Hello,

We make blowers and small motors, and we need a side channel blower for builders of vacuum tables and granule conveyors. They want one machine that can suck or blow oil-free air all day. We expect to sell 3,000 a year as a mid-priced product.

It should move at least 280 m³/h with open ports, and hold 40 kPa of vacuum or 45 kPa of pressure. The supply is 380 V, 50 Hz, three-phase, and the running current must stay under 13 A. The room can reach 40 °C. The user supplies the inlet filter, relief valve and motor switch.

It goes under a machine table, in a space 850 mm wide, 650 mm long along the shaft and 460 mm high. It may weigh 70 kg at most and is lifted in by hoist. The floor has four M8 studs on a 298 × 134 mm rectangle, set by hand and up to 2.5 mm out of place. Some builders stand the blower on its front end instead, on a plate with three M10 screws on a 240 mm circle round a 110 mm hole.

The inlet filter has a G2 male thread and the delivery hose a G2 female one. People work beside the machine, so the air noise must be damped at both ports, within the space above.

The electrical parts must meet IP55, and a 12 mm test finger must not reach anything that turns. Bearings should last 10,000 hours without greasing.

One limit on our side: our die-casting machines run aluminium alloys, but not pure aluminium.

Regards

**Design reasoning**

**What the request sets**

The hard combination is 40 kPa of vacuum in a space 460 mm high, with no oil. The impellers may not rub on their housings, so narrow running gaps have to do the sealing. I size the castings for 50 kPa. Over the 360 mm joint that is π × 0.18² × 50,000 = 5.1 kN trying to open the machine.

**Two wheels, because one is too tall**

Pressure rise grows with the square of tip speed, and a two-pole motor fixes the speed just under 3,000 rpm. I use two 324 mm impellers in series, each giving about half the rise. One wheel giving 40 kPa alone would need about 324 × √(40/22) = 437 mm. With 51 mm of channel, rim and fins above it and 34 mm below, that is 522 mm, which doesn't fit.

Each impeller is 50 mm wide with 52 blades. The channel section is about 4,400 mm². At half the blade speed of 45 m/s it passes roughly 350 m³/h before leakage, so I expect about 320.

Seven screws hold the rim, and stage 2 is turned by one screw pitch, 51.4°. The outlet of stage 1 then faces the inlet of stage 2, and the air crosses through one short opening. The closed part between inlet and outlet spans about 30°, so at least four blades always seal it.

**Holding a 0.4 mm gap on a hot machine**

The impellers run 0.4 mm from the housings at the back and rim, and 0.5 mm from the covers in front. Hanging both wheels off the end of a motor would put the front one about 130 mm beyond its bearing, and a tilt of 1 mrad there moves the rim 0.16 mm. I put a bearing in the front cover instead, so both wheels sit between two 6206 bearings 416 mm apart. Even a plain 30 mm shaft, the size of the bearing journals, would sag only 0.04 mm under 200 N at the middle.

The front bearing is clamped and fixes the gaps. The rear one slides under a wave washer. Aluminium housings grow more than the steel shaft: over the 136 mm to the rear impeller, at 90 K of heating, the difference is 136 × 11.5e-6 × 90 = 0.14 mm. That closes the front gap, which is why it is the wider one. With pressure added, I estimate 0.23 mm left.

Each impeller has a shim, chosen at assembly to centre it. Keys drive the hubs. If one key took the full 18 N m, its flank would see 1,130 N on 3 × 15 mm, or 25 MPa.

**Closing the air path**

The stages are four castings: rear housing, middle cover, middle housing and front cover. Seven M6 × 120 screws pass through three of them into the fourth. Each carries at most 0.73 kN of the opening force, with 10.4 mm of thread in the rear housing.

The rim joints are spigots with liquid sealant. O-rings close the hub and the crossing between stages. Three bought PTFE shaft seals, with a lip each way for pressure and vacuum, run dry, so no oil meets the air.

**A motor on the same shaft**

A bought flange motor would bring its own shaft and bearings, plus a coupling that lengthens the machine. You wind motors, so the rotor goes straight on the blower shaft. I allow 5.5 kW.

The winding carries 6.6 A a phase, or 11.4 A from the supply in delta. Two 0.9 mm wires in parallel give 1.27 mm² and 5.2 A/mm².

The stator core is shrunk into the finned frame with 0.26 mm of interference. With the frame at 100 °C and the core at 110 °C, 0.11 mm remains.

The rotor cage has to be A380, since pure aluminium can't be cast here. It conducts worse, so I give it large bars and end rings and accept an estimated 2,870 rpm at full load. The rotor then loses about 5,500 × 130 / 2,870 = 250 W.

A fan blows air along the frame. A rolled steel cowl leads it on through the fins between the stages.

**Silencers that fit the space**

Both ports get the same kind of silencer: a cast casing 182 mm long, a perforated tube and foam. The outlet silencer stands straight out at the side, since 850 mm allows it.

The inlet is harder. Behind the motor, a silencer would make the machine over 700 mm long. Straight back from the inlet, its axis would lie 150 mm from the shaft and its port flange would hit the fan cover, which is 128 mm in radius. A cast S-shaped neck moves that axis out to 186 mm, so the silencer lies beside the motor.

Two M6 × 200 screws hold each silencer and its G2 flange. Hard fibre gaskets, 0.5 mm thick, take their full preload. The outlet also gets a pipe stub, because the hose end is female.

**Feet, lifting and guarding**

The base is 4 mm steel plate with 14 mm holes, leaving 3 mm round each M8 stud. Three tapped pads on the front cover serve upright mounting. The bearing cap stands 9 mm proud of them, inside the plate's 110 mm hole.

The lifting eye is a standard M8, rated for 140 kg in a straight lift, against 70 kg at most. The fan grille has 8 mm square holes, 11.3 mm across corners. A ring on the end shield keeps the slots round the motor to about 11 mm.

**Making 3,000 a year**

- **Housings, covers, casings and impellers:** this volume pays for dies, so they are die cast in A380, with draft and walls of mostly 3 to 5 mm. Only fits, joints, gap faces and holes are machined. The impeller die parts on the ridge that divides the blades.
- **Neck and adapter:** gravity die cast in A356. The neck's bent duct needs a sand core, which pressure die casting would not allow.
- **Motor frame:** one finned extrusion, sawn and bored.
- **Shaft and spacers:** turned C45.
- **Cores:** stamped from 0.5 mm electrical steel.
- **Cowl and base:** laser cut, then rolled or bent. The fan cover is drawn.
- **Fan:** moulded in glass-filled nylon.
- **Bought:** bearings, seals, keys, terminal board, gland and standard screws. The 200 mm tie screws aren't a usual stock length, so they are headed specially.

**Order of assembly**

The wound core drops into the hot frame, and the frame goes on the rear housing. The rotor, with its rear bearing already pressed on, and the end shield follow. With the shaft upright, the stages are stacked forward: impeller, shim, spacer, middle cover, middle housing, then the second impeller and front cover. The front bearing, end screw and cap close the stack. Fan, terminal box, cowl, neck, base and silencers come last.

**Check against the request**

- **Flow, 280 m³/h:** about 320 estimated; to be tested.
- **Vacuum 40 kPa, pressure 45 kPa:** 44 and 50 estimated; to be tested.
- **Current, 13 A:** 11.4 A calculated; to be tested.
- **Space, 850 × 650 × 460 mm:** met without the hand guard, at 734 × 585 × 414 mm with the pipe stub; the guard's fit is still to be checked.
- **Mass, 70 kg:** 62 kg calculated, which leaves 8 kg for the hand guard; to be weighed with it.
- **Studs, upright plate and G2 threads:** met. The base holes, on 298 × 134 mm, allow 3 mm where the studs stray by 2.5 mm. The pads lie on the 240 mm circle, and the 96 mm bearing cap enters the 110 mm hole. The inlet thread is female and the outlet thread male.
- **Finger guard:** met, with openings under 12 mm.
- **People beside hot castings:** missed, until the hand guard described below is worked out.
- **Bearings, 10,000 hours:** a 6206 (19.5 kN) could carry 1.6 kN for that long at 2,900 rpm, well above rotor weight plus the 180 N washer. The air's side load and the grease life in the heat are to be tested.
- **IP55, noise and running all day in a 40 °C room:** to be tested.
- **Mid-priced:** not costed; parts, dies and labour have to be priced for 3,000 a year before release.

The weak spots are my own trade-offs. The hot front gap is small, so dust must stay out and the filter matters. The alloy cage costs efficiency. The housing may reach 110 °C and needs guarding from hands. The model below has no such guard yet, and the blower can't be released without one. It has to stand clear of the hot castings and the outlet silencer, let the fan's air out and leave the lifting eye free, with 46 mm to spare in height, 65 mm in length and 116 mm in width. For upright mounting its front must come off, and the underside, which the floor otherwise covers, needs closing too. It also needs a heat trial, because any heat it holds in narrows the front gap. The cowl needs a fitter's strap to draw it tight before its four screws lock it. How level the blower hangs from its single eye still has to be tried.

design.py (build123d, millimetres) builds the pieces and their assembly, and ends with product, the parts list, where each made piece names the folder of its shop programs. Its other words: bodies: what moves as one, the first standing still; joins: how the copies of a body hold; joints: a tree, each at 0 in the pose drawn; flexible: thin and springy; order: each copy with the way it comes from, and how far; show: about six seconds of the product at work; stands: false if it is held, hung or bolted down; mounted: what a wall, door or bench holds; in_place: wound, tied or threaded where it sits; yearly: how many are made in a year; spec: the ratings, loads, sizes and flows of such a product; harnesses: wires and cables with their ends, holds and runs, cut to length. Part 1 of 2:

FILE: design.py
"""Two-stage side channel blower, 5.5 kW, with G2 ports."""
from collections import namedtuple
from functools import cache
from math import acos, atan2, cos, degrees, hypot, radians, sin, sqrt, tan

from build123d import *


# Castings and threads
WALL, DRAFT, SEAT_DRAFT, STOCK = 4, 1.5, 0.55, 0.6
PITCH = {5: 0.8, 6: 1, 8: 1.25, 10: 1.5, 20: 1.5}
CLEAR = {5: 5.5, 6: 6.6, 8: 9}
G2, G2_CORE, G2_PITCH, G2_PLAY = 59.62, 56.66, 2.309, 0.13  # ISO 228 G2; the play comes off the male thread, which is class A after plating
GASKET_T, GASKET_SET, FIBRE_T = 1.5, 1.2, 0.5  # rubber at the terminal box; hard fibre, which bears the screws' full preload, in the air line

# Stages. A stage's pieces have z toward the front, from the middle of its impeller.
AXIS_H, STAGE2_Y, BACK = 200, 56, 51
STAGE1_Y = STAGE2_Y + 2 * BACK
IMPELLER_R, IMPELLER_HALF, HUB_HALF, BLADES, GAP = 162, 25, 15, 52, 0.4
CHANNEL_R, CHANNEL_HALF, CHANNEL_Z = 150, 28, 18
LAND_R, LAND, SPIGOT_R, SPIGOT_L, PLAY, RIM_PLAY = 116.5, IMPELLER_HALF + GAP, 180, 3, 0.03, 0.06  # the rim spigots are H7/f7
FRONT_LAND = LAND + 0.1  # heat and pressure carry the impellers forward, so the front gap is the wider one
JOINT, FLANGE_BACK = LAND + SPIGOT_L, 21
BOLTS, BOLT_R, LUG_TOP, REAR_BOSS = 7, 189, 36, 17
STEP = 360 / BOLTS
STRIPPER1, STRIPPER2 = 270, 270 - STEP
BOLT_ANGLES = [STRIPPER1 + k * STEP for k in range(BOLTS)]
PORT_R = 25
SEAL_R, SEAL_W, SEAL_FIT, THROAT_R, BOSS_Z, SEAL_FLOOR, FRONT_SEAL_Z = 26, 7, 0.2, 23, 16.5, 24, 18.5  # seats to DIN 3760, 40 x 52 x 7
LEAD_IN_D, LEAD_IN_L = 36.8, 3  # DIN 3760 cone that leads a lip onto its track
HUB_SPIGOT, HUB_RING, HUB_GROOVE, HUB_RING_Z = 8, (49, 1.5), (2.1, 1.15), BACK + 3.5  # O-ring (bore, cord) between the stages and its groove (wide, deep)
TRANSFER_R, TRANSFER_RING, TRANSFER_GROOVE = 31, (54, 2), (2.7, 1.5)  # the same round the transfer port
BEARING_R, BEARING_W, BEARING_Z, BALL_CIRCLE_R, BALL_R = 31, 16, 26, 23, 4.75  # 6206

# Front cover and bearing cap
PAD_ANGLE, PAD_R, PAD_TOP, PAD_THREAD = STRIPPER2 - 180, 120, 56, 16
PAD_ANGLES = [PAD_ANGLE + 120 * k for k in range(3)]
COVER_FINS, RIB_PITCH, EJECTOR_R, EJECTOR_FINS = 56, 23, 159, (3.5, 9.5, 15.5, 24.5)
CAP_SEAT, CAP_R, CAP_T, CAP_SCREW_R, DOME_R, DOME_H = 45, 48, 6, 41, 30, 20
CAP_NIP = 0.25  # the cap stands so far off the cover, so that its screws (4 N m) clamp the bearing's outer ring
CAP_SPIGOT = CAP_SEAT + CAP_NIP - BEARING_Z - BEARING_W

# Fin ring and cowl
RING_R, RING_FLAT, RING_FACE, RING_FINS, RING_GAP = 213, 195.5, 25, 98, (166, 205)
COWL_T, COWL_W, COWL_LEAVES, COWL_TAILS, COWL_CORNER, COWL_TIP = 1, 99, (156, 229), (60, 92), 15, 3
COWL_SCREW_S, COWL_SCREW_Z, COWL_SEAT_T, COWL_SLOT = 26, 13, 8, 10
COWL_Z = 2 * BACK + RING_FACE - COWL_W
POSTS = [k for k in range(RING_FINS) if (k + 1) % (RING_FINS // BOLTS) < 2]  # the fins beside each screw carry its load across the middle joint

# Silencers. The section has its flats at x = +-50, its roof toward +y and its keel toward -y.
SECTION = [(50, 23, 6), (29, 37, 6), (-29, 37, 6), (-50, 23, 6), (-50, -23, 6), (0, -41, 30), (50, -23, 6)]
CASING_L, CASING_WALL, CASING_END, TIE_R, TIE_ANGLE = 182, 3, 5, 41, 18
CASING_DEPTH, PILOT_H, PILOT_PLAY = CASING_L - CASING_END, 4, 0.2  # a pilot on adapter and neck stands in each casing's mouth
TIE_L, TIE_THREAD, TIE_WIRE, TIE_POINT, SEALING_RING = 200, 20, 5.3, 0.6, (6.2, 9.9, 1)  # class 8.8, 8 kN each; not sold in this length
OUTLET_X, OUTLET_DROP, OUTLET_Z, OUTLET_T, ADAPTER_T = -210, 36, -8, 7, 14
MESH_R, MESH_T, MESH_L, MESH_HOLE, MESH_GRID = 26, 0.8, CASING_DEPTH - PILOT_H, 7, (16, 17)
FLANGE_T, FLANGE_L, FLANGE_R, FLANGE_EAR, FLANGE_LIP, FLANGE_THREAD = 6, 32, 35, 11, 3, 24
STUB_D, STUB_BORE, STUB_L, STUB_THREAD = 60.3, 53, 100, 20
INLET_Z, NECK_R, NECK_BEND, NECK_LEAD, NECK_L, NECK_FLANGE = -64, 31, 46, 34, 138, 9
ADAPTER_TOP, NECK_TOP = ADAPTER_T + PILOT_H, NECK_L + PILOT_H

# Motor. Its pieces have z toward the rear and y downward.
FRAME_Y, FRAME_L, FRAME_R, FIN_R, FRAME_FINS, DECK, DECK_W, MOTOR_TIE_R = 206, 215, 101, 123, 40, 108, 68, 109
EXTRUDED_R, RELIEF_R, RELIEF_L = 94, 95.25, 6  # the frame's bore: raw where it stops the core, wide at both ends
SHIELD_Y, MOTOR_SEAT = FRAME_Y + FRAME_L, STAGE1_Y - FRAME_Y
CORE_Y, CORE_L, STATOR_R, STATOR_BORE_R, AIR_GAP, SLOTS, BARS = 266, 120, 95, 53, 0.5, 24, 20
SHRINK_FIT, SKEW = 0.26, 360 / SLOTS  # 0.11 of the fit is left with the frame at 100 C and the core at 110 C
COIL_R, COIL_L, END_RING, END_RING_WEB = 82, 34, 28, 7
SHIELD_EAR, SHIELD_FLOOR, SHIELD_HOLE, WAVE_H, WAVE_T, V_RING_W = 8, 27, 30, 2, 0.8, 6
FAN_Y, FAN_R, FAN_HUB_L, FAN_BLADES = 460, 105, 26, 9
HOOD_Y, HOOD_R, HOOD_L, HOOD_T, HOOD_CORNER, HOOD_SCREW_Y = 416, 128, 100, 1, 20, 428
SHIELD_R, SHIELD_LUG = HOOD_R - HOOD_T - 0.1, 12
GRILLE_R, GRILLE_HOLE, GRILLE_PITCH = 91, 8, 11.5

# Shaft: each step's diameter and the y at which it ends
SHAFT_Y, JOURNAL_D, SEAT_D, SLEEVE_D, CORE_D, TAIL_D, FAN_D, SHIM_T = 15, 30, 32, 40, 42, 28, 24, 0.5
REAR_BEARING_Y = SHIELD_Y + SHIELD_FLOOR - WAVE_H - BEARING_W
SHAFT_STEPS = [(JOURNAL_D + 0.01, 31), (SEAT_D - 0.02, STAGE1_Y + HUB_HALF), (SLEEVE_D, CORE_Y - 2), (CORE_D + 0.06, CORE_Y + CORE_L),
               (45, CORE_Y + CORE_L + 6), (37, REAR_BEARING_Y), (JOURNAL_D + 0.01, REAR_BEARING_Y + BEARING_W), (TAIL_D, FAN_Y), (FAN_D, 492)]
KEY, KEY_DEPTH, FAN_KEY, FAN_KEY_DEPTH = (10, 8, 25), 5, (8, 7, 18), 4  # DIN 6885 A
KEYWAYS = [(STAGE2_Y, KEY, SEAT_D / 2 - KEY_DEPTH), (STAGE1_Y, KEY, SEAT_D / 2 - KEY_DEPTH), (FAN_Y + FAN_HUB_L / 2, FAN_KEY, FAN_D / 2 - FAN_KEY_DEPTH)]
CLIP_Y, CLIP_D, CLIP_W = FAN_Y + FAN_HUB_L + 0.1, 22.9, 1.3  # DIN 471 24 x 1.2
SPACER_BORE, LONG_SPACER, SHORT_SPACER = 32.05, 2 * (BACK - HUB_HALF) - SHIM_T, BEARING_Z - HUB_HALF - SHIM_T
END_WASHER, SHIM = (10.5, 38, 8), (32.3, SLEEVE_D - 0.5, SHIM_T)  # each shim is picked from 0.2 to 0.8 thick to centre its impeller

# Terminal box
BOX_Y, BOX_W, BOX_H, LID_H, LID_SCREW, GLAND_Y, GLAND_Z = 299, 114, 50, 8, 49, 25, 32
BOX_Z, GLAND_X = AXIS_H + DECK + GASKET_SET, BOX_W / 2 - 1
BOARD_Y, BOARD_Z, BOARD_T, BOARD_FLOOR, STUD_PITCH, LINK_W, LINK_T = 10, 10, 15, 4, 22, 10, 1
LEAD_Y, LEAD_SLOT, LEAD_D, LEAD_PITCH, GASKET_WINDOW, EARTH = -42, (42, 14), 3.1, 6.4, (32, 78), (-38, -36, 16)
LEAD_HOLES = [(side * (row + 0.5) * LEAD_PITCH, LEAD_Y) for side in (-1, 1) for row in range(3)]
BOX_FEET, BOX_FOOT_R = [(x, y) for x in (-24, 24) for y in (-28, 44)], 4.5  # bare feet on the bare deck earth the frame and limit the gasket's squeeze
COLLAR_H, STUD_L = 3, 22
STUDS = [(x * STUD_PITCH / 2, y * STUD_PITCH) for x in (-1, 1) for y in (-1, 0, 1)]

# Base
BASE_Y, BASE_W, BASE_L, BASE_H, BASE_T, BASE_KNEE, BASE_SLOPE, BASE_BEND = 264, 327, 176, 29, 4, 128, 70, 6
ANCHOR_X, ANCHOR_Y, ANCHOR_D = 149, 67, 14
FOOT_X, FOOT_YS, SOLE_T, PROP_Y, PROP_D = 100, (192, 214), 6.5, 325, 22
SOLE = AXIS_H - BASE_H
ANCHORS = [(i * ANCHOR_X, j * ANCHOR_Y) for i in (-1, 1) for j in (-1, 1)]
FEET = [(i * FOOT_X, y) for i in (-1, 1) for y in FOOT_YS]


def polar(r, angle, z=0):
    return Vector(r * cos(radians(angle)), r * sin(radians(angle)), z)


def circle_of(r, start, count, z):
    return [polar(r, start + k * 360 / count, z) for k in range(count)]


INLET, TRANSFER = polar(CHANNEL_R, STRIPPER1 + STEP / 2), polar(CHANNEL_R, STRIPPER1 - STEP / 2)
NECK_SEAT = Pos(2 * NECK_BEND, 0, NECK_L) * Rot(Z=180 + TIE_ANGLE)
COWL_SEATS = [Rot(Z=a) * Pos(RING_R, way * COWL_SCREW_S) for a, way in zip(COWL_LEAVES, (1, -1))]

# Holes: mouths, the way out of them, diameter, depth, and "drill" or "tap" (through), "flat" or "point" (by their floor), or "blind" (tapped)
Holes = namedtuple("Holes", "name at out d depth kind")
UP, DOWN, SQUARE = (0, 0, 1), (0, 0, -1), ((1, 1), (-1, 1), (-1, -1), (1, -1))
HOLES = {
    "front cover": [Holes("rim screws", circle_of(BOLT_R, STRIPPER1, BOLTS, LUG_TOP), UP, CLEAR[6], LUG_TOP - JOINT, "drill"),
                    Holes("cap screws", circle_of(CAP_SCREW_R, PAD_ANGLE, 4, CAP_SEAT), UP, 6, 12, "blind"),
                    Holes("mounting pads", circle_of(PAD_R, PAD_ANGLE, 3, PAD_TOP), UP, 10, PAD_THREAD, "blind")],
    "middle housing": [Holes("rim screws", circle_of(BOLT_R, STRIPPER1, BOLTS, JOINT), UP, CLEAR[6], JOINT - FLANGE_BACK, "drill"),
                       Holes("adapter screws", [(OUTLET_X, p.X - OUTLET_DROP, OUTLET_Z - p.Y) for p in circle_of(TIE_R, -TIE_ANGLE, 2, 0)], (-1, 0, 0), CLEAR[6], OUTLET_T, "drill"),
                       *[Holes("cowl screw", [seat.position + (0, 0, RING_FACE - COWL_SCREW_Z)], polar(1, a), 5, COWL_SEAT_T, "tap") for seat, a in zip(COWL_SEATS, COWL_LEAVES)]],
    "middle cover": [Holes("rim screws", circle_of(BOLT_R, STRIPPER1, BOLTS, BACK), UP, CLEAR[6], BACK - JOINT, "drill"),
                     *[Holes("cowl screw", [seat.position + (0, 0, COWL_Z + COWL_SCREW_Z)], polar(1, a), 5, COWL_SEAT_T, "tap") for seat, a in zip(COWL_SEATS, COWL_LEAVES)]],
    "rear housing": [Holes("rim screws", circle_of(BOLT_R, STRIPPER1, BOLTS, JOINT), UP, 6, JOINT - REAR_BOSS, "tap"),
                     Holes("motor rods", circle_of(MOTOR_TIE_R, 45, 4, MOTOR_SEAT), DOWN, 8, 17, "blind"),
                     Holes("neck screws", [INLET + p for p in circle_of(TIE_R, TIE_ANGLE, 2, INLET_Z)], DOWN, 8, 12.5, "blind"),
                     Holes("foot screws", [(x, -SOLE, STAGE1_Y - y) for x, y in FEET], (0, -1, 0), CLEAR[8], SOLE_T, "drill")],
    "bearing cap": [Holes("cap screws", circle_of(CAP_SCREW_R, PAD_ANGLE, 4, CAP_T), UP, CLEAR[6], CAP_T, "drill")],
    "motor frame": [Holes("eye bolt", [(0, -DECK, 16)], (0, -1, 0), 8, 15, "tap"),
                    Holes("box screws", [(x, -DECK, BOX_Y - FRAME_Y + y) for x, y in BOX_FEET], (0, -1, 0), 5, 11.5, "blind"),
                    Holes("earth screw", [(-24, -DECK, 170)], (0, -1, 0), 5, 10, "blind"),
                    Holes("prop screw", [(0, FIN_R, PROP_Y - FRAME_Y)], (0, 1, 0), 8, 16, "blind")],
    "end shield": [Holes("motor rods", circle_of(MOTOR_TIE_R, 45, 4, SHIELD_EAR), UP, CLEAR[8], SHIELD_EAR, "drill"),
                   *[Holes("fan cover screw", [polar(HOOD_R - HOOD_T, a, HOOD_SCREW_Y - SHIELD_Y)], polar(1, a), 5, 11, "blind") for a in range(0, 360, 90)]],
    "terminal box": [Holes("lid screws", circle_of(LID_SCREW * sqrt(2), 45, 4, BOX_H), UP, 5, 13, "blind"),
                     Holes("box screws", [(x, y, WALL) for x, y in BOX_FEET], UP, CLEAR[5], WALL + GASKET_SET, "drill"),
                     Holes("board screws", [(0, BOARD_Y + y * STUD_PITCH / 2, BOARD_Z) for y in (-1, 1)], UP, 5, BOARD_Z, "tap"),
                     Holes("earth screw", [EARTH], UP, 5, 10, "blind")],
    "adapter": [Holes("adapter screws", circle_of(TIE_R, -TIE_ANGLE, 2, ADAPTER_TOP), UP, CLEAR[6], ADAPTER_TOP, "drill"),
                Holes("counterbores", circle_of(TIE_R, -TIE_ANGLE, 2, ADAPTER_TOP), UP, 11, 10, "flat"),
                Holes("tie screws", circle_of(TIE_R, TIE_ANGLE, 2, ADAPTER_TOP), UP, 6, ADAPTER_TOP, "tap")],
    "neck": [Holes("neck screws", circle_of(TIE_R, 0, 2, 0), DOWN, CLEAR[8], NECK_FLANGE, "drill"),
             Holes("tie screws", [(2 * NECK_BEND + x, 0, NECK_TOP) for x in (TIE_R, -TIE_R)], UP, 6, 16, "blind")],
    "outlet casing": [Holes("tie screws", circle_of(TIE_R, TIE_ANGLE, 2, CASING_L), UP, CLEAR[6], CASING_END, "drill")],
    "inlet casing": [Holes("tie screws", circle_of(TIE_R, -TIE_ANGLE, 2, CASING_L), UP, CLEAR[6], CASING_END, "drill")],
    "port flange": [Holes("tie screws", circle_of(TIE_R, 0, 2, 0), DOWN, CLEAR[6], FLANGE_T, "drill")],
    "shaft": [Holes("end screw", [(0, 0, 0)], DOWN, 10, 23, "blind")],
}
ENTRIES = [(GLAND_X, y, GLAND_Z) for y in (GLAND_Y, -GLAND_Y)]
HOLES["terminal box"] += [Holes("gland seats", [(x + 1, y, z) for x, y, z in ENTRIES], (1, 0, 0), 28, 1, "flat"), Holes("cable entries", ENTRIES, (1, 0, 0), 20, 9, "tap")]

# Turned faces of the large castings: the (r, z) outlines of what the lathe takes away
COVER_JOINT = [(LAND_R, 24), (LAND_R, FRONT_LAND), (SPIGOT_R - RIM_PLAY, FRONT_LAND), (SPIGOT_R - RIM_PLAY, JOINT), (218, JOINT), (218, 24)]
HOUSING_BORE = [(LAND_R, 31), (LAND_R, -LAND), (IMPELLER_R + GAP, -LAND), (IMPELLER_R + GAP, LAND), (SPIGOT_R, LAND), (SPIGOT_R, JOINT), (230, JOINT), (230, 31)]
SEAL_SEAT = [(0, 1 - BOSS_Z), (SEAL_R + 0.8, 1 - BOSS_Z), (SEAL_R, -1 - BOSS_Z), (SEAL_R, -SEAL_FLOOR), (0, -SEAL_FLOOR)]
THROAT = [(0, -70), (THROAT_R, -70), (THROAT_R, 60), (0, 60)]
TURNED = {
    "front cover": [THROAT, COVER_JOINT, [(0, 47), (CAP_R + 0.8, 47), (CAP_R + 0.8, CAP_SEAT), (BEARING_R, CAP_SEAT), (BEARING_R, BEARING_Z),
                                          (SEAL_R + 0.4, BEARING_Z), (SEAL_R, BEARING_Z - 1), (SEAL_R, FRONT_SEAL_Z), (0, FRONT_SEAL_Z)]],
    "middle housing": [THROAT, HOUSING_BORE, SEAL_SEAT, [(0, -53), (215, -53), (215, -BACK), (SEAL_R + 0.6, -BACK), (SEAL_R, 1.5 - BACK), (SEAL_R, HUB_SPIGOT + 1 - BACK), (0, HUB_SPIGOT + 1 - BACK)]],
    "middle cover": [THROAT, COVER_JOINT, [(SEAL_R - 1, BACK + HUB_SPIGOT + 1), (215, BACK + HUB_SPIGOT + 1), (215, BACK), (SEAL_R - PLAY, BACK), (SEAL_R - PLAY, BACK + HUB_SPIGOT - 1)],
                     [(SEAL_R + x * HUB_GROOVE[1], HUB_RING_Z + z * HUB_GROOVE[0] / 2) for x, z in SQUARE]],
    "rear housing": [THROAT, HOUSING_BORE, SEAL_SEAT, [(RELIEF_R - PLAY, MOTOR_SEAT - 5), (118, MOTOR_SEAT - 5), (118, MOTOR_SEAT), (RELIEF_R - PLAY, MOTOR_SEAT)]],
}
# The core drops into the hot frame from the rear, through a guide and a cone, onto a shoulder
CORE_Z = CORE_Y - FRAME_Y
FRAME_BORES = [[(RELIEF_R, -2), (RELIEF_R, RELIEF_L)], [(STATOR_R, CORE_Z), (STATOR_R, CORE_Z + CORE_L + 1), (RELIEF_R, CORE_Z + CORE_L + 3), (RELIEF_R, FRAME_L - 0.5), (RELIEF_R + 1.5, FRAME_L + 1)]]


def outline(points):
    """A face through (x, y) corners; a third number rounds that corner."""
    with BuildSketch() as s:
        Polygon(*[p[:2] for p in points], align=None)
        for p in points:
            if len(p) > 2:
                fillet(s.vertices().sort_by_distance((*p[:2], 0))[0], p[2])
    return s.sketch


def turned(points):
    with BuildPart() as p:
        with BuildSketch(Plane.XZ):
            add(outline(points))
        revolve(axis=Axis.Z)
    return p.part


def drafted(sketch, root, tip, angle=DRAFT):
    """The sketch, drawn from z = root to z = tip and narrowing on the way."""
    neutral = Plane((0, 0, root), z_dir=(0, 0, tip - root))
    prisms = [Solid.extrude(Pos(Z=root) * face, (0, 0, tip - root)) for face in sketch.faces()]
    return Part(Compound([prism.draft(prism.faces().sort_by(Axis.Z)[1:-1], neutral, angle) for prism in prisms]).wrapped)


def pocket(sketch, mouth, floor, angle=DRAFT):
    with BuildPart() as p:
        add(drafted(sketch, mouth, floor, angle))
        fillet(p.edges().group_by(Axis.Z)[-1 if floor > mouth else 0], 1.2)
    return p.part


def peg(r, root, tip, angle=DRAFT):
    """A round boss or core pin that has the radius r at its tip."""
    return turned([(0, root), (r + abs(tip - root) * tan(radians(angle)), root), (r, tip), (0, tip)])


def ring(bore, outside, length):
    return turned([(bore / 2, 0), (outside / 2, 0), (outside / 2, length), (bore / 2, length)])


def around(angles):
    return Locations(*[Rot(Z=a) for a in angles])


def holes(sets):
    """The room that drills and taps leave."""
    tools = []
    for h in sets:
        points = [(0, 0.3), (h.d / 2, 0.3), (h.d / 2, -h.depth), (0, -h.depth - 0.3 * h.d * (h.kind == "point"))]
        if h.kind == "blind":
            core, floor = round(h.d - PITCH[h.d], 1) / 2, h.depth + 2 * PITCH[h.d]
            points[3:] = [(core, -h.depth), (core, -floor), (0, -floor - core * tan(radians(20)))]
        tools += [Plane(at, z_dir=h.out) * turned(points) for at in h.at]
    return tools


def core_pins(h, depth):
    """Tapered leads that the die casts where these holes are drilled."""
    r = (h.d - (h.kind != "drill") * PITCH.get(h.d, 0)) / 2 - 0.3 - depth * tan(radians(DRAFT))
    return [Plane(at, z_dir=h.out) * peg(r, 1, -depth) for at in h.at]


def machined(casting, name):
    with BuildPart() as p:
        add(casting)
        add([turned(cut) for cut in TURNED.get(name, [])] + holes(HOLES[name]), mode=Mode.SUBTRACT)
    return p.part


def channel(half, start, stripper, side):
    """The side channel, or its wall, from z = start to its crown on that side; it ends in a dome each side of the stripper."""
    mouth = half + (CHANNEL_Z - side * start) * tan(radians(1.2))
    flank = [(mouth, start), (half - 0.6, side * (CHANNEL_Z + half), half - 1)]
    with BuildPart() as dome:
        with BuildSketch(Plane.XZ):
            add(outline([(0, start), *flank, (0, flank[1][1])]))
        revolve(axis=Axis.Z, revolution_arc=180)
    with BuildPart() as p:
        with BuildSketch(Plane.XZ), Locations((CHANNEL_R, 0)):
            add(outline(flank + [(-x, *rest) for x, *rest in reversed(flank)]))
        revolve(axis=Axis.Z, revolution_arc=360 - STEP)
        with Locations(Pos(CHANNEL_R) * Rot(Z=180), Rot(Z=-STEP) * Pos(CHANNEL_R)):
            add(dome.part)
    return Rot(Z=stripper + STEP / 2) * p.part


def lugs():
    with BuildSketch() as s, around(BOLT_ANGLES):
        add(outline([(BOLT_R - 14, -10), (BOLT_R - 4, -10.5), (RING_FLAT, -6.5, 5), (RING_FLAT, 6.5, 5), (BOLT_R - 4, 10.5), (BOLT_R - 14, 10)]))
    return s.sketch


def cover_shell(centre, stripper):
    """The shallow half of a stage, before its channel is hollowed; centre is its section inside the seal land."""
    face, joint = LAND - STOCK, JOINT - STOCK
    with BuildPart() as p:
        add(channel(CHANNEL_HALF + WALL, 0, stripper, 1))
        split(bisect_by=Plane.XY.offset(JOINT))
        add(turned([(112, 6, 3), (116, face), (SPIGOT_R + STOCK, face), (SPIGOT_R + 0.8, joint), (185, joint), (184.8, JOINT + WALL), (176, JOINT + WALL), (175.8, LAND + WALL), *centre]))
    return p.part


def housing_shell(hub_end, stripper):
    """The deep half of a stage, before its channel is hollowed."""
    face, joint = STOCK - LAND, JOINT + STOCK
    with BuildPart() as p:
        add(channel(CHANNEL_HALF + WALL, FLANGE_BACK + 1, stripper, -1))
        add(turned([(0, joint), (186, joint), (186.3, FLANGE_BACK), (167.4, FLANGE_BACK, 1), (166.4, -LAND - WALL), (112.8, -LAND - WALL, 3), (108.6, -10, 2),
                    (51.5, -10, 5), (30.3, -22, 2), (29.5, hub_end), (0, hub_end)]))
        add(drafted(lugs(), FLANGE_BACK, joint))
    room = turned([(0, 30), (SPIGOT_R - 0.5, 30), (SPIGOT_R - 0.7, LAND + STOCK), (IMPELLER_R, LAND + STOCK), (IMPELLER_R - 1, face, 1), (116, face, 0.5), (112, -6, 3), (50, -6, 5), (33, -BOSS_Z, 3),
                   (SEAL_R - 0.4, -BOSS_Z), (SEAL_R - 0.7, STOCK - SEAL_FLOOR), (THROAT_R - 0.3, STOCK - SEAL_FLOOR), (THROAT_R - 0.9, hub_end), (0, hub_end)])
    return p.part, [room, channel(CHANNEL_HALF, 31, stripper, -1)]


def ring_fins(inner, thick, picks=range(RING_FINS)):
    """The roots of the fins under the cowl: short at the flat underside, and left out at the outlet."""
    with BuildSketch() as s:
        for a in [(STRIPPER1 + (k + 0.5) * 360 / RING_FINS) % 360 for k in picks]:
            if not RING_GAP[0] < a < RING_GAP[1]:
                outer = min(RING_R - 0.1, (RING_FLAT - 1.5) / max(-sin(radians(a)), 0.1))
                with Locations(Rot(Z=a) * Pos((inner + outer) / 2)):
                    Rectangle(outer - inner, thick)
    return s.sketch


def cowl_seats(root, tip):
    return [seat * drafted(outline([(COWL_SEAT_T * (x - 1) / 2, 10.5 * y) for x, y in SQUARE]), root, tip, SEAT_DRAFT) for seat in COWL_SEATS]


def rib_roots(count, start, end, thick):
    with BuildSketch() as s, around(PAD_ANGLES), Locations(((start + end) / 2, 0)), GridLocations(0, RIB_PITCH, 1, count):
        Rectangle(end - start, thick)
    return s.sketch


@cache
def front_cover_casting():
    hub = [(122.7, LAND + WALL), (122, PAD_TOP - 1, 1), (118.5, PAD_TOP - 1, 1), (115.8, 33, 30), (108.6, 10, 2), (69.8, 10, 2), (69, 38, 2), (CAP_R + 0.5, 38, 1), (CAP_R + 0.2, CAP_SEAT + STOCK),
           (BEARING_R - 0.3, CAP_SEAT + STOCK), (BEARING_R - 0.8, BEARING_Z + STOCK), (SEAL_R - 0.4, BEARING_Z + STOCK), (SEAL_R - 0.7, FRONT_SEAL_Z + STOCK),
           (THROAT_R - 0.4, FRONT_SEAL_Z + STOCK), (THROAT_R - STOCK, BOSS_Z), (34.5, BOSS_Z, 6), (35.2, 40, 1), (44.5, 40, 1), (44.8, 34), (65, 34, 1), (65.8, 6, 3)]
    with BuildPart() as fin:
        add(drafted(outline([(PAD_R, -1.7), (190, -1.7), (190, 1.7), (PAD_R, 1.7)]), JOINT + 0.5, PAD_TOP))
        add(turned([(PAD_R - 1, JOINT), (184.7, JOINT), (184, PAD_TOP - 1.5, 21), (PAD_R - 1, PAD_TOP - 1.5)]).rotate(Axis.Z, 180), mode=Mode.INTERSECT)
    with BuildPart() as ribs:
        add(drafted(rib_roots(6, 35, 120, 3.8), 8, PAD_TOP, 1))
        with PolarLocations(68, 3, PAD_ANGLE + 60):
            add([peg(4.2, 8, PAD_TOP, 0.7), drafted(outline([(-1, -11), (4, -13), (2, 0), (4, 13), (-1, 11)]), 8, 35, 0.7)])
        add(turned([(46, 36), (46, CAP_SEAT - 0.5), (CAP_R + 1, CAP_SEAT - 0.5), (CAP_R + 1.4, 55), (78, 54.5, 80), (119, 42.5), (118, 33), (110.5, 8.5), (67.5, 8.5), (67, 36)]), mode=Mode.INTERSECT)
    with BuildPart() as pad:
        add(drafted(outline([(109.5, -12.6, 3), (122, -12.6), (146.5, -9, 7), (146.5, 9, 7), (122, 12.6), (109.5, 12.6, 3)]), 8, PAD_TOP, 1))
        add(turned([(110.5, 8), (150, 8), (150, JOINT), (116, JOINT)]), mode=Mode.SUBTRACT)
    with BuildPart() as p:
        add(cover_shell(hub, STRIPPER2))
        add(drafted(lugs(), JOINT - STOCK, LUG_TOP))
        add(drafted(outline([(-182, 12), (-200, 6, 3), (-200, -77, 3), (-164, -77), (-176, -35)]), JOINT - STOCK, JOINT + WALL))  # ear over the outlet
        with around([STRIPPER2 - k * 360 / COVER_FINS for k in (2.5, 4.5, 5.5)]):
            add(drafted(outline([(178, -1.3), (198, -1.3), (198, 1.3), (178, 1.3)]), JOINT + 1, LUG_TOP + 1))
        with PolarLocations(0, COVER_FINS, PAD_ANGLE + 180 / COVER_FINS):
            add(fin.part)
        add(ribs.part)
        with around(PAD_ANGLES):
            add(pad.part)
        with Locations([polar(EJECTOR_R, PAD_ANGLE + way * k * 360 / COVER_FINS) for k in EJECTOR_FINS for way in (-1, 1)]):
            add(peg(4.8, JOINT, PAD_TOP - 1))
        with PolarLocations(CAP_SCREW_R, 4, PAD_ANGLE):
            add(peg(6.3, 41, 28))
        add(channel(CHANNEL_HALF, 0, STRIPPER2, 1), mode=Mode.SUBTRACT)
        with PolarLocations(PAD_R, 3, PAD_ANGLE):  # the pads are cored from both sides
            add([peg(3.7, PAD_TOP, PAD_TOP - PAD_THREAD - 3, 0.8), peg(5, PAD_TOP, PAD_TOP - 1, 45)], mode=Mode.SUBTRACT)
            add([Pos(-5.5, y) * peg(1.7, 5, top, 1) for y, top in ((-8, 38), (0, 32), (8, 38))], mode=Mode.SUBTRACT)
            add(drafted(outline([(8, -8, 2), (20, -6, 3), (20, 6, 3), (8, 8, 2)]), 30, PAD_TOP - WALL), mode=Mode.SUBTRACT)
            add(Pos(15, 0) * peg(4, PAD_TOP, PAD_TOP - 0.6, 10), mode=Mode.SUBTRACT)
        add(core_pins(HOLES["front cover"][1], 12) + core_pins(HOLES["front cover"][0], 6), mode=Mode.SUBTRACT)
        with BuildSketch(Plane.XY.offset(10)):  # arrow for the way of turning
            SlotArc(Edge.make_circle(96, start_angle=86, end_angle=110), 1.5)
            with Locations(Rot(Z=110) * Pos(96)), around((-60, -120)), Locations((4.5, 0)):
                SlotOverall(11, 1.6)
        extrude(amount=0.8)
    return p.part


def make_front_cover():
    return machined(front_cover_casting(), "front cover")


def outlet_core():
    return Plane((0, -OUTLET_DROP, OUTLET_Z), z_dir=(1, 0, 0)) * peg(PORT_R - 1.2, OUTLET_X - 60, -CHANNEL_R, 1.2)


@cache
def middle_housing_casting():
    back = -BACK - STOCK
    shell, rooms = housing_shell(back, STRIPPER2)
    slots = [a for k in range(RING_FINS) if k % (RING_FINS // BOLTS) and not RING_GAP[0] < (a := (STRIPPER1 + k * 360 / RING_FINS) % 360) < RING_GAP[1]]
    with BuildPart() as rim:
        add(turned([(183, FLANGE_BACK), (RING_R, FLANGE_BACK), (RING_R - 0.05, RING_FACE), (183, RING_FACE)]).rotate(Axis.Z, 180))
        add(drafted(outline([(0, 0), tuple(polar(300, RING_GAP[1]))[:2], (-130, 10 - RING_FLAT), (-80, -RING_FLAT), (80, -RING_FLAT), (300, 44 - RING_FLAT), (300, 300), (-300, 300),
                             tuple(polar(300, RING_GAP[0] + 0.3))[:2]]), FLANGE_BACK, RING_FACE), mode=Mode.INTERSECT)
        with around(slots):
            add(drafted(outline([(186.5, -3.5), (208, -3.9), (208, 3.9), (186.5, 3.5)]), RING_FACE, FLANGE_BACK, 2), mode=Mode.SUBTRACT)
        with around(BOLT_ANGLES):
            add(drafted(outline([(204, -4.1), (216, -4.4), (216, 4.4), (204, 4.1)]), RING_FACE, FLANGE_BACK, 2), mode=Mode.SUBTRACT)
    with BuildPart() as outlet:
        with BuildSketch(Plane.YZ.offset(OUTLET_X + 3)):
            add(outline([(-30, FLANGE_BACK + 1), (-29, OUTLET_Z - 29.5, 28), (29, OUTLET_Z - 29.5, 28), (30, FLANGE_BACK + 1)]))
        extrude(amount=52)
        for inner, tip in ((OUTLET_X + OUTLET_T, OUTLET_Z - 37), (-165, RING_FACE)):
            add(drafted(outline([(OUTLET_X - 1.1, -50), (inner, -50), (inner, 51), (OUTLET_X - 1.1, 51)]), FLANGE_BACK, tip, SEAT_DRAFT))
        for side in (-1, 1):  # ribs that keep the adapter's nuts from turning
            add(drafted(outline([(OUTLET_X + OUTLET_T + 2 + 3 * x, side * 45.5 + 1.5 * y) for x, y in SQUARE]), FLANGE_BACK, OUTLET_Z - 20, SEAT_DRAFT))
    with BuildPart() as relief:  # thins the duct's front
        add(drafted(outline([(OUTLET_X + 7, -26), (-174.2, -26), (-181.3, 0), (-187, 26), (OUTLET_X + 7, 26)]), JOINT + 1, OUTLET_Z))
        add(Pos(-166, -24) * peg(2, JOINT, 8))
        with Locations((OUTLET_X, 0, OUTLET_Z)):
            Cylinder(PORT_R + WALL, 100, rotation=(0, 90, 0), mode=Mode.SUBTRACT)
    with BuildPart() as p:
        add([shell, rim.part, Pos(Y=-OUTLET_DROP) * outlet.part, Pos(TRANSFER) * peg(TRANSFER_R, -26, back, 1)])
        add([drafted(ring_fins(163, 4.8, POSTS), FLANGE_BACK, back, 0.8), drafted(ring_fins(163, 4.8, set(range(RING_FINS)) - set(POSTS)), FLANGE_BACK, 2 - BACK, 1)])
        add(cowl_seats(FLANGE_BACK, RING_FACE - COWL_SCREW_Z - 7))
        with around(BOLT_ANGLES):
            add(drafted(outline([(28, -2), (114, -2), (114, 2), (28, 2)]), -7, -26))
        add([Pos(Y=-OUTLET_DROP) * relief.part, peg(SEAL_R - 0.8, back, HUB_SPIGOT + 1 - BACK - STOCK), *core_pins(HOLES["middle housing"][0], 7)], mode=Mode.SUBTRACT)
        for room in (*rooms, outlet_core(), Pos(TRANSFER) * peg(PORT_R, -CHANNEL_Z, back)):
            add(room, mode=Mode.SUBTRACT)
    return p.part


def make_middle_housing():
    with BuildPart() as p:
        add(machined(middle_housing_casting(), "middle housing"))
        with Locations((OUTLET_X - 5, -OUTLET_DROP, OUTLET_Z)):
            Box(10, 110, 90, mode=Mode.SUBTRACT)
    return p.part


@cache
def middle_cover_casting():
    back = BACK + STOCK
    hub = [(112.8, LAND + WALL, 3), (108.6, 10, 2), (51.5, 10, 5), (30, 22, 2), (29.2, back), (SEAL_R + 0.7, back), (SEAL_R + 0.4, BACK + HUB_SPIGOT),
           (THROAT_R - 1, BACK + HUB_SPIGOT), (THROAT_R - 0.3, BOSS_Z), (33, BOSS_Z, 3), (50, 6, 5)]
    with BuildPart() as p:
        add([cover_shell(hub, STRIPPER1), drafted(lugs(), JOINT - STOCK, JOINT + WALL), Pos(TRANSFER) * peg(TRANSFER_R, JOINT, back, 1)])
        add([drafted(ring_fins(170, 3.6, POSTS), JOINT + STOCK, back), drafted(ring_fins(170, 3.6, set(range(RING_FINS)) - set(POSTS)), JOINT + STOCK, BACK - 2)])
        add(cowl_seats(JOINT + STOCK, BACK - 2))
        with around(BOLT_ANGLES):
            add(drafted(outline([(BOLT_R + 6 * x, 8 * y, 3) for x, y in SQUARE]), JOINT + 1, back, 1))
            add(drafted(outline([(52, -2), (110, -2), (110, 2), (52, 2)]), 8, 16))
        add(channel(CHANNEL_HALF, 0, STRIPPER1, 1), mode=Mode.SUBTRACT)
        add([Pos(TRANSFER) * peg(PORT_R, CHANNEL_Z, back), *core_pins(HOLES["middle cover"][0], 20)], mode=Mode.SUBTRACT)
    return p.part


def make_middle_cover():
    wide, deep = TRANSFER_GROOVE
    with BuildPart() as p:
        add(machined(middle_cover_casting(), "middle cover"))
        add(Pos(TRANSFER.X, TRANSFER.Y, BACK - deep) * ring(sum(TRANSFER_RING) - wide, sum(TRANSFER_RING) + wide, deep), mode=Mode.SUBTRACT)
    return p.part


def port_face(r, ear=FLANGE_EAR):
    """The corners of a two-bolt flange."""
    lean = acos((r - ear) / TIE_R)
    return [(r / cos(lean), 0, ear), (0, r / sin(lean), r), (-r / cos(lean), 0, ear), (0, -r / sin(lean), r)]


@cache
def rear_housing_casting():
    shell, rooms = housing_shell(-SEAL_FLOOR - WALL, STRIPPER1)
    seat, inlet = MOTOR_SEAT - STOCK, INLET_Z - STOCK
    with BuildPart() as p:
        add(shell)
        add(turned([(92, -8), (99.5, -8), (98.7, seat), (RELIEF_R + 0.7, seat), (RELIEF_R + 0.5, MOTOR_SEAT - SPIGOT_L), (93, MOTOR_SEAT - SPIGOT_L)]))
        with around(range(45, 360, 90)):
            add([Pos(MOTOR_TIE_R) * peg(8, -8, seat, 1), drafted(outline([(95, -3), (104, -3), (104, 3), (95, 3)]), -8, seat, 1)])
            add(Pos(MOTOR_TIE_R - 3.5) * peg(3.5, 0, -22), mode=Mode.SUBTRACT)
        with around(range(0, 360, 45)):
            add(Rot(Z=22.5) * drafted(outline([(28, -2), (94, -2), (94, 2), (28, 2)]), -7, -26))
        with around(BOLT_ANGLES):
            add(Pos(BOLT_R) * peg(5.8, FLANGE_BACK, REAR_BOSS))
        with Locations(Pos(INLET) * Rot(Z=TIE_ANGLE)):
            add([peg(PORT_R + 5, -22, inlet, 1), drafted(outline([(TIE_R * x, 2.5 * y) for x, y in SQUARE]), -26, inlet, 1)])
            add([Pos(x) * peg(6, -26, inlet, 1) for x in (-TIE_R, TIE_R)])
            add(Pos(-TIE_R) * peg(2.8, -20, -44), mode=Mode.SUBTRACT)
        for side in (-1, 1):
            foot = [(-9, -1.3), (12, -1.3, 3), (12, 34), (6.2, 34), (6.2, SOLE_T), (-9, SOLE_T)]  # its web keeps the nuts from turning
            add(drafted(outline([(side * (FOOT_X + x), y - SOLE, *r) for x, y, *r in foot]), FLANGE_BACK, INLET_Z, SEAT_DRAFT))
        add([pin for k, depth in ((0, 9), (1, 19), (2, 13)) for pin in core_pins(HOLES["rear housing"][k], depth)], mode=Mode.SUBTRACT)
        for room in (*rooms, Pos(INLET) * peg(PORT_R, -CHANNEL_Z, inlet)):
            add(room, mode=Mode.SUBTRACT)
    return p.part


def make_rear_housing():
    with BuildPart() as p:
        add(machined(rear_housing_casting(), "rear housing"))
        split(bisect_by=Plane.XY.offset(INLET_Z))
        with Locations((-FOOT_X, -SOLE - 5, -20), (FOOT_X, -SOLE - 5, -20)):
            Box(34, 10, 100, mode=Mode.SUBTRACT)
    return p.part


@cache
def impeller_casting():
    face, hub = IMPELLER_HALF + STOCK, HUB_HALF + STOCK
    with BuildSketch() as blade:  # curved forward at the tip
        with BuildLine():
            back = RadiusArc((120, -2), (IMPELLER_R + 1.2, 6), -125)
            front = RadiusArc((120, 2), (IMPELLER_R + 1, 10.2), -121)
            Line(back @ 0, front @ 0)
            Line(back @ 1, front @ 1)
        make_face()
    with BuildPart() as p:
        add(turned([(SEAT_D / 2 - 0.65, 0), (SEAT_D / 2 - 0.3, hub), (22.7, hub), (23, 3.2, 1), (118.8, 2.5, 1), (119.2, face), (122.5, face),
                    (122.9, 1.5, 7.5), (148, 1), (148.1, 0)]))  # a small root radius keeps the rim thin
        with PolarLocations(0, BLADES, 2):
            add(drafted(blade.sketch, 0, face))
        mirror(about=Plane.XY)
    return p.part


def make_impeller():
    with BuildPart() as p:
        add(impeller_casting())
        Cylinder(IMPELLER_R, 2 * IMPELLER_HALF, mode=Mode.INTERSECT)
        add(turned([(0, -20), (28, -20), (28, -HUB_HALF), (SEAT_D / 2, -HUB_HALF), (SEAT_D / 2, HUB_HALF), (28, HUB_HALF), (28, 20), (0, 20)]), mode=Mode.SUBTRACT)
        Box(SEAT_D / 2 + 3.3, KEY[0], 40, align=(Align.MIN, Align.CENTER, Align.CENTER), mode=Mode.SUBTRACT)
    return p.part


def bearing_cap_casting():
    with BuildPart() as ribs:
        add(drafted(rib_roots(4, 23, 50, 2.8), CAP_T - 1, 14))
        add(turned([(DOME_R - 1, 0), (CAP_R - 0.3, 0), (CAP_R - 0.7, 10), (DOME_R - 1, 13)]), mode=Mode.INTERSECT)
        with PolarLocations(CAP_SCREW_R, 4, PAD_ANGLE):
            add(peg(6.5, 15, 0), mode=Mode.SUBTRACT)
    with BuildPart() as p:
        add(turned([(0, DOME_H), (DOME_R, DOME_H, 2), (DOME_R + 0.5, CAP_T, 1), (CAP_R - 0.2, CAP_T, 1), (CAP_R, -STOCK), (BEARING_R + 0.7, -STOCK),
                    (BEARING_R + 0.5, -CAP_SPIGOT - STOCK), (27, -CAP_SPIGOT - STOCK), (26.3, DOME_H - 3.5, 1.5), (0, DOME_H - 3.5)]))
        add(ribs.part)
    return p.part


TURNED["bearing cap"] = [[(0, -5), (50, -5), (50, 0), (BEARING_R - PLAY, 0), (BEARING_R - PLAY, -CAP_SPIGOT), (0, -CAP_SPIGOT)]]


def make_bearing_cap():
    return machined(bearing_cap_casting(), "bearing cap")


def cowl_path():
    """The cowl's inner face from its upper end round to the lower: its start, then (straight, radius, turn) steps."""
    (upper, lower), land = COWL_LEAVES, 2
    corner = degrees(atan2(land, RING_R - COWL_CORNER) + acos((RING_FLAT - COWL_CORNER) / hypot(land, RING_R - COWL_CORNER)))
    flat = 2 * ((RING_R - COWL_CORNER) * sin(radians(corner)) - land * cos(radians(corner)))
    return polar(RING_R, upper) + polar(COWL_TAILS[0], upper + 90), [
        (COWL_TAILS[0], RING_R, corner - upper - 90), (land, COWL_CORNER, -corner), (flat, COWL_CORNER, -corner), (land, RING_R, lower + corner - 270), (COWL_TAILS[1], 0, 0)]


def make_cowl():
    start, steps = cowl_path()
    with BuildPart() as p:
        with BuildSketch():
            with BuildLine():
                ends = []
                for out in (0, COWL_T):
                    at, way = start + polar(out, COWL_LEAVES[0]), polar(1, COWL_LEAVES[0] - 90)
                    for straight, radius, turn in steps:
                        at = Line(at, at + way * straight) @ 1
                        if turn:
                            arc = JernArc(at, way, radius + out, turn)
                            at, way = arc @ 1, arc % 1
                    ends.append(at)
                Line(start, start + polar(COWL_T, COWL_LEAVES[0]))
                Line(*ends)
            make_face()
        extrude(amount=COWL_W)
        fillet(p.edges().sort_by(SortBy.LENGTH)[:4], COWL_TIP)
        for seat in COWL_SEATS:
            with BuildSketch(Plane(seat * Plane.YZ.location)), Locations((0, COWL_SCREW_Z), (0, COWL_W - COWL_SCREW_Z)):
                SlotOverall(COWL_SLOT, CLEAR[5])
            extrude(amount=3, both=True, mode=Mode.SUBTRACT)
    return p.part


def make_shaft():
    points, z = [(0, 0)], 0
    for (before, _), (d, y), (after, _) in zip([(0, 0)] + SHAFT_STEPS, SHAFT_STEPS, SHAFT_STEPS[1:] + [(0, 0)]):
        start, long = (LEAD_IN_D, LEAD_IN_L) if d == SLEEVE_D else (d - 1, 0.5)
        points += [(start / 2, z), (d / 2, z + long)] if before < d else [(d / 2, z)]
        z = y - SHAFT_Y
        points += [(d / 2, z - 0.5), (d / 2 - 0.5, z)] if after < d else [(d / 2, z)]
    with BuildPart() as p:
        add(turned(points + [(0, z)]))
        add(Pos(Z=CLIP_Y - SHAFT_Y) * ring(CLIP_D, 30, CLIP_W), mode=Mode.SUBTRACT)
        add(holes(HOLES["shaft"]), mode=Mode.SUBTRACT)
        for y, (wide, _, long), floor in KEYWAYS:
            with BuildSketch(Plane.XZ.offset(floor)), Locations((0, y - SHAFT_Y)):
                SlotOverall(long, wide, rotation=90)
            extrude(amount=10, mode=Mode.SUBTRACT)
    return p.part


def sleeve(length):
    return turned([(SPACER_BORE / 2, 0), (SLEEVE_D / 2, 0), (SLEEVE_D / 2, length - LEAD_IN_L), (LEAD_IN_D / 2, length), (SPACER_BORE / 2, length)])


def make_long_spacer():
    return sleeve(LONG_SPACER)


def make_short_spacer():
    return sleeve(SHORT_SPACER)


def make_shim():
    return ring(*SHIM)


def make_end_washer():
    return ring(*END_WASHER)


def frame_section():
    with BuildSketch() as s:
        Circle(FRAME_R)
        for a in range(0, 360, 360 // FRAME_FINS):
            tip = FIN_R - 11 if 10 < abs(a - 90) < 45 else FIN_R  # low beside the inlet
            if a % 90 != 45 and abs(a - 270) > 20 and abs(a - 90) > 10:
                add(Rot(Z=a) * outline([(FRAME_R - 1, -2.2), (tip, -1.5, 1), (tip, 1.5, 1), (FRAME_R - 1, 2.2)]))
        with PolarLocations(MOTOR_TIE_R - 1, 4, 45), GridLocations(0, 13.2, 1, 2):  # ribs beside the rods, on which the end shield's ears bear
            RectangleRounded(18, 3.8, 1)
        add(outline([(-8, FRAME_R - 3), (8, FRAME_R - 3), (8, FIN_R, 1), (-8, FIN_R, 1)]))  # rib for the prop
        add(outline([(-DECK_W / 2, -90), (-DECK_W / 2, -DECK, 1), (DECK_W / 2, -DECK, 1), (DECK_W / 2, -90)]))
        with Locations((0, -DECK - 10)):
            Rectangle(BOX_W + 6, 20, mode=Mode.SUBTRACT)
        Circle(EXTRUDED_R, mode=Mode.SUBTRACT)
    return s.sketch


def make_motor_frame():
    with BuildPart() as p:
        extrude(frame_section(), FRAME_L)
        add([turned([(0, bore[0][1]), *bore, (0, bore[-1][1])]) for bore in FRAME_BORES], mode=Mode.SUBTRACT)
        with BuildSketch(Plane.XZ.offset(DECK)), Locations((0, BOX_Y + LEAD_Y - FRAME_Y)):
            SlotOverall(*LEAD_SLOT)
        extrude(amount=-20, mode=Mode.SUBTRACT)
        add(holes(HOLES["motor frame"]), mode=Mode.SUBTRACT)
    return p.part


def stator_slots():
    with BuildSketch() as s, PolarLocations(0, SLOTS):
        add(outline([(STATOR_BORE_R + 2, -3.6), (72, -5.7, 3), (72, 5.7, 3), (STATOR_BORE_R + 2, 3.6)]))
    return s.sketch


def make_stator_core():
    with BuildPart() as p:
        with BuildSketch():
            Circle(STATOR_R + SHRINK_FIT / 2)
            Circle(STATOR_BORE_R, mode=Mode.SUBTRACT)
            add(stator_slots(), mode=Mode.SUBTRACT)
            with PolarLocations(STATOR_BORE_R + 1, SLOTS):
                Rectangle(4, 3, mode=Mode.SUBTRACT)
        extrude(amount=CORE_L)
    return p.part


def make_winding():
    with BuildPart() as p:
        extrude(Pos(Z=-4) * stator_slots(), CORE_L + 8)
        with Locations((0, 0, -COIL_L), (0, 0, CORE_L + 3)):
            add(turned([(STATOR_BORE_R + 1.5, 0), (COIL_R, 0, 8), (COIL_R, COIL_L - 3, 8), (STATOR_BORE_R + 1.5, COIL_L - 3)]))
    return p.part


def rotor_bars():
    """Skewed by one stator slot over the core, between parallel teeth 7 wide; they run 1 into each end ring."""
    section = Pos(Z=-1) * outline([(36, -2.15, 1.5), (51, -4.5, 3), (51, 4.5, 3), (36, 2.15, 1.5)])
    bar = Solid.extrude_linear_with_rotation(section.face(), (0, 0, -1), (0, 0, CORE_L + 2), SKEW * (CORE_L + 2) / CORE_L)
    return [Rot(Z=k * 360 / BARS) * bar for k in range(BARS)]


def rotor_stack(stock):
    with BuildPart() as p:
        add(ring(CORE_D, 2 * (STATOR_BORE_R - AIR_GAP + stock), CORE_L))
        add(rotor_bars(), mode=Mode.SUBTRACT)
    return p.part


def make_rotor_core():
    return rotor_stack(0)


def end_rings():
    """The groove in each takes the balancing weights."""
    end = turned([(24, 0), (51.8, 0), (51.3, END_RING, 1), (45, END_RING, 1), (44.3, END_RING_WEB, 1), (31.7, END_RING_WEB, 1), (31, END_RING, 1), (24.8, END_RING, 1)])
    return [Rot(X=180) * end, Pos(Z=CORE_L) * end]


def make_cage():
    with BuildPart() as p:
        add(end_rings())
        add(rotor_bars())
    return p.part


def end_shield_casting():
    floor = SHIELD_FLOOR - STOCK
    with BuildPart() as p:
        add(turned([(14.2, floor), (BEARING_R - 0.9, floor, 0.5), (BEARING_R - 0.3, 7), (91.5, 7, 3), (92, -SPIGOT_L), (RELIEF_R + 0.5, -SPIGOT_L), (RELIEF_R + 0.7, -STOCK), (FRAME_R, -STOCK),
                    (FRAME_R - 0.2, 3), (94, 11, 2), (36.5, 11, 2), (36, SHIELD_FLOOR + WALL, 3), (14.5, SHIELD_FLOOR + WALL)]))
        add(turned([(112, -STOCK), (116, -STOCK), (115.8, 3.5), (112.2, 3.5)]))  # keeps fingers from the fan
        with around(range(45, 360, 90)):
            add(drafted(outline([(96, -10), (MOTOR_TIE_R + 9, -9, 8), (MOTOR_TIE_R + 9, 9, 8), (96, 10)]), -STOCK, SHIELD_EAR))
        with around(range(0, 360, 90)):
            add(drafted(outline([(99, -4.6), (SHIELD_R + STOCK, -4.6), (SHIELD_R + STOCK, 4.6), (99, 4.6)]), -STOCK, SHIELD_LUG, 1))
        with around(range(0, 360, 45)):
            add(drafted(outline([(34, -1.8), (92, -1.8), (92, 1.8), (34, 1.8)]), 9, 17))
    return p.part


TURNED["end shield"] = [[(0, 0), (BEARING_R, 0), (BEARING_R, SHIELD_FLOOR), (SHIELD_HOLE / 2, SHIELD_FLOOR), (SHIELD_HOLE / 2, 40), (0, 40)],
                        [(RELIEF_R - PLAY, -5), (135, -5), (135, 20), (SHIELD_R, 20), (SHIELD_R, 0), (RELIEF_R - PLAY, 0)]]


def make_end_shield():
    return machined(end_shield_casting(), "end shield")


def fan_moulding():
    with BuildPart() as p:
        add(turned([(0, 0), (FAN_R, 0), (FAN_R - 0.1, 2.5), (15.8, 2.5, 1.5), (15.3, FAN_HUB_L), (0, FAN_HUB_L)]))
        add(drafted(outline([(7.3 * x, 4.3 * y - 14.3, 2) for x, y in SQUARE]), 1, FAN_HUB_L, 1))
        with PolarLocations(0, FAN_BLADES, 90):
            add(drafted(outline([(28, -1.3), (FAN_R - 1, -1.3), (FAN_R - 1, 1.3), (28, 1.3)]), 1, 34, 0.7))
        add(peg(FAN_D / 2 - 0.5, 0, FAN_HUB_L, 0.6), mode=Mode.SUBTRACT)
        add(drafted(outline([((FAN_KEY[0] / 2 + 0.25) * x, 3.5 * y - FAN_D / 2) for x, y in SQUARE]), 0, FAN_HUB_L, 0.55), mode=Mode.SUBTRACT)
    return p.part


def make_fan():
    with BuildPart() as p:
        add(fan_moulding())
        Hole(FAN_D / 2 + 0.015)
    return p.part


GRILLE = [(i * GRILLE_PITCH, j * GRILLE_PITCH) for i in range(-9, 10) for j in range(-9, 10) if 2 < hypot(i, j) < GRILLE_R / GRILLE_PITCH]


def hood_form(inset, start=0):
    return turned([(0, start), (HOOD_R - inset, start), (HOOD_R - inset, HOOD_L - inset, HOOD_CORNER - inset), (0, HOOD_L - inset)])


def make_fan_cover():
    with BuildPart() as p:
        add(hood_form(0))
        add(hood_form(HOOD_T), mode=Mode.SUBTRACT)
        with Locations((0, 0, HOOD_L)), Locations(GRILLE):
            Box(GRILLE_HOLE, GRILLE_HOLE, 6, mode=Mode.SUBTRACT)
        with Locations((0, 0, HOOD_SCREW_Y - HOOD_Y)), PolarLocations(HOOD_R, 4):
            Cylinder(CLEAR[5] / 2, 10, rotation=(0, 90, 0), mode=Mode.SUBTRACT)
    return p.part

def box_corners(inset=0):
    """The terminal box from above; its inside keeps clear of the four lid screws."""
    side, boss = BOX_W / 2 - inset, LID_SCREW - 5.5
    quarter = [(side, boss, 3), (boss, boss, 5.5), (boss, side, 3)] if inset else [(side, side, 8)]
    return [(x * c - y * s, x * s + y * c, r) for c, s in ((1, 0), (0, 1), (-1, 0), (0, -1)) for x, y, r in quarter]


def box_outline(inset=0):
    return outline(box_corners(inset))


def terminal_box_casting():
    with BuildPart() as p:
        add(drafted(box_outline(), BOX_H, 0, 1))
        add(pocket(box_outline(3), BOX_H, WALL, 1.3), mode=Mode.SUBTRACT)
        with Locations([(GLAND_X - 4.5, y) for _, y, _ in ENTRIES]):
            add(drafted(outline([(-3.5, -15), (3.5, -15), (3.5, 15), (-3.5, 15)]), 1, BOX_H - 2, 1))
        for x, y, z in HOLES["terminal box"][2].at + [EARTH]:
            add(Pos(x, y) * peg(5.2, 1, z))
        with Locations(BOX_FEET):
            add(peg(BOX_FOOT_R, 0, -GASKET_SET, 5))
        for k, depth in ((0, 10), (2, 7), (3, 10)):
            add(core_pins(HOLES["terminal box"][k], depth), mode=Mode.SUBTRACT)
        with GridLocations(2 * LID_SCREW, 2 * LID_SCREW, 2, 2):
            add(peg(3, 0, BOX_H - 18), mode=Mode.SUBTRACT)
        with BuildSketch() as slot, Locations((0, LEAD_Y)):
            SlotOverall(*LEAD_SLOT)
        add(drafted(slot.sketch, WALL, 0, 3), mode=Mode.SUBTRACT)
    return p.part


def make_terminal_box():
    return machined(terminal_box_casting(), "terminal box")


def make_lid():
    with BuildPart() as p:
        add(drafted(box_outline(), 0, LID_H, 3))
        fillet(p.edges().group_by(Axis.Z)[-1], 1.5)
        add(pocket(box_outline(3.5), 0, LID_H - 3, 3), mode=Mode.SUBTRACT)
        with GridLocations(2 * LID_SCREW, 2 * LID_SCREW, 2, 2):
            add(turned([(0, 0), (2.7, 0), (2.9, LID_H - 2.7), (5.6, LID_H), (0, LID_H)]), mode=Mode.SUBTRACT)  # ISO 10642 M5
    return p.part


def gasket(face, thick, screws, d, bore=0):
    with BuildPart() as p:
        with BuildSketch():
            add(face)
            with Locations([tuple(at)[:2] for at in screws]):
                Circle(d / 2, mode=Mode.SUBTRACT)
            if bore:
                Circle(bore, mode=Mode.SUBTRACT)
        extrude(amount=thick)
    return p.part


def make_lid_gasket():
    return gasket(box_outline() - box_outline(4), GASKET_T, HOLES["terminal box"][0].at, CLEAR[5])
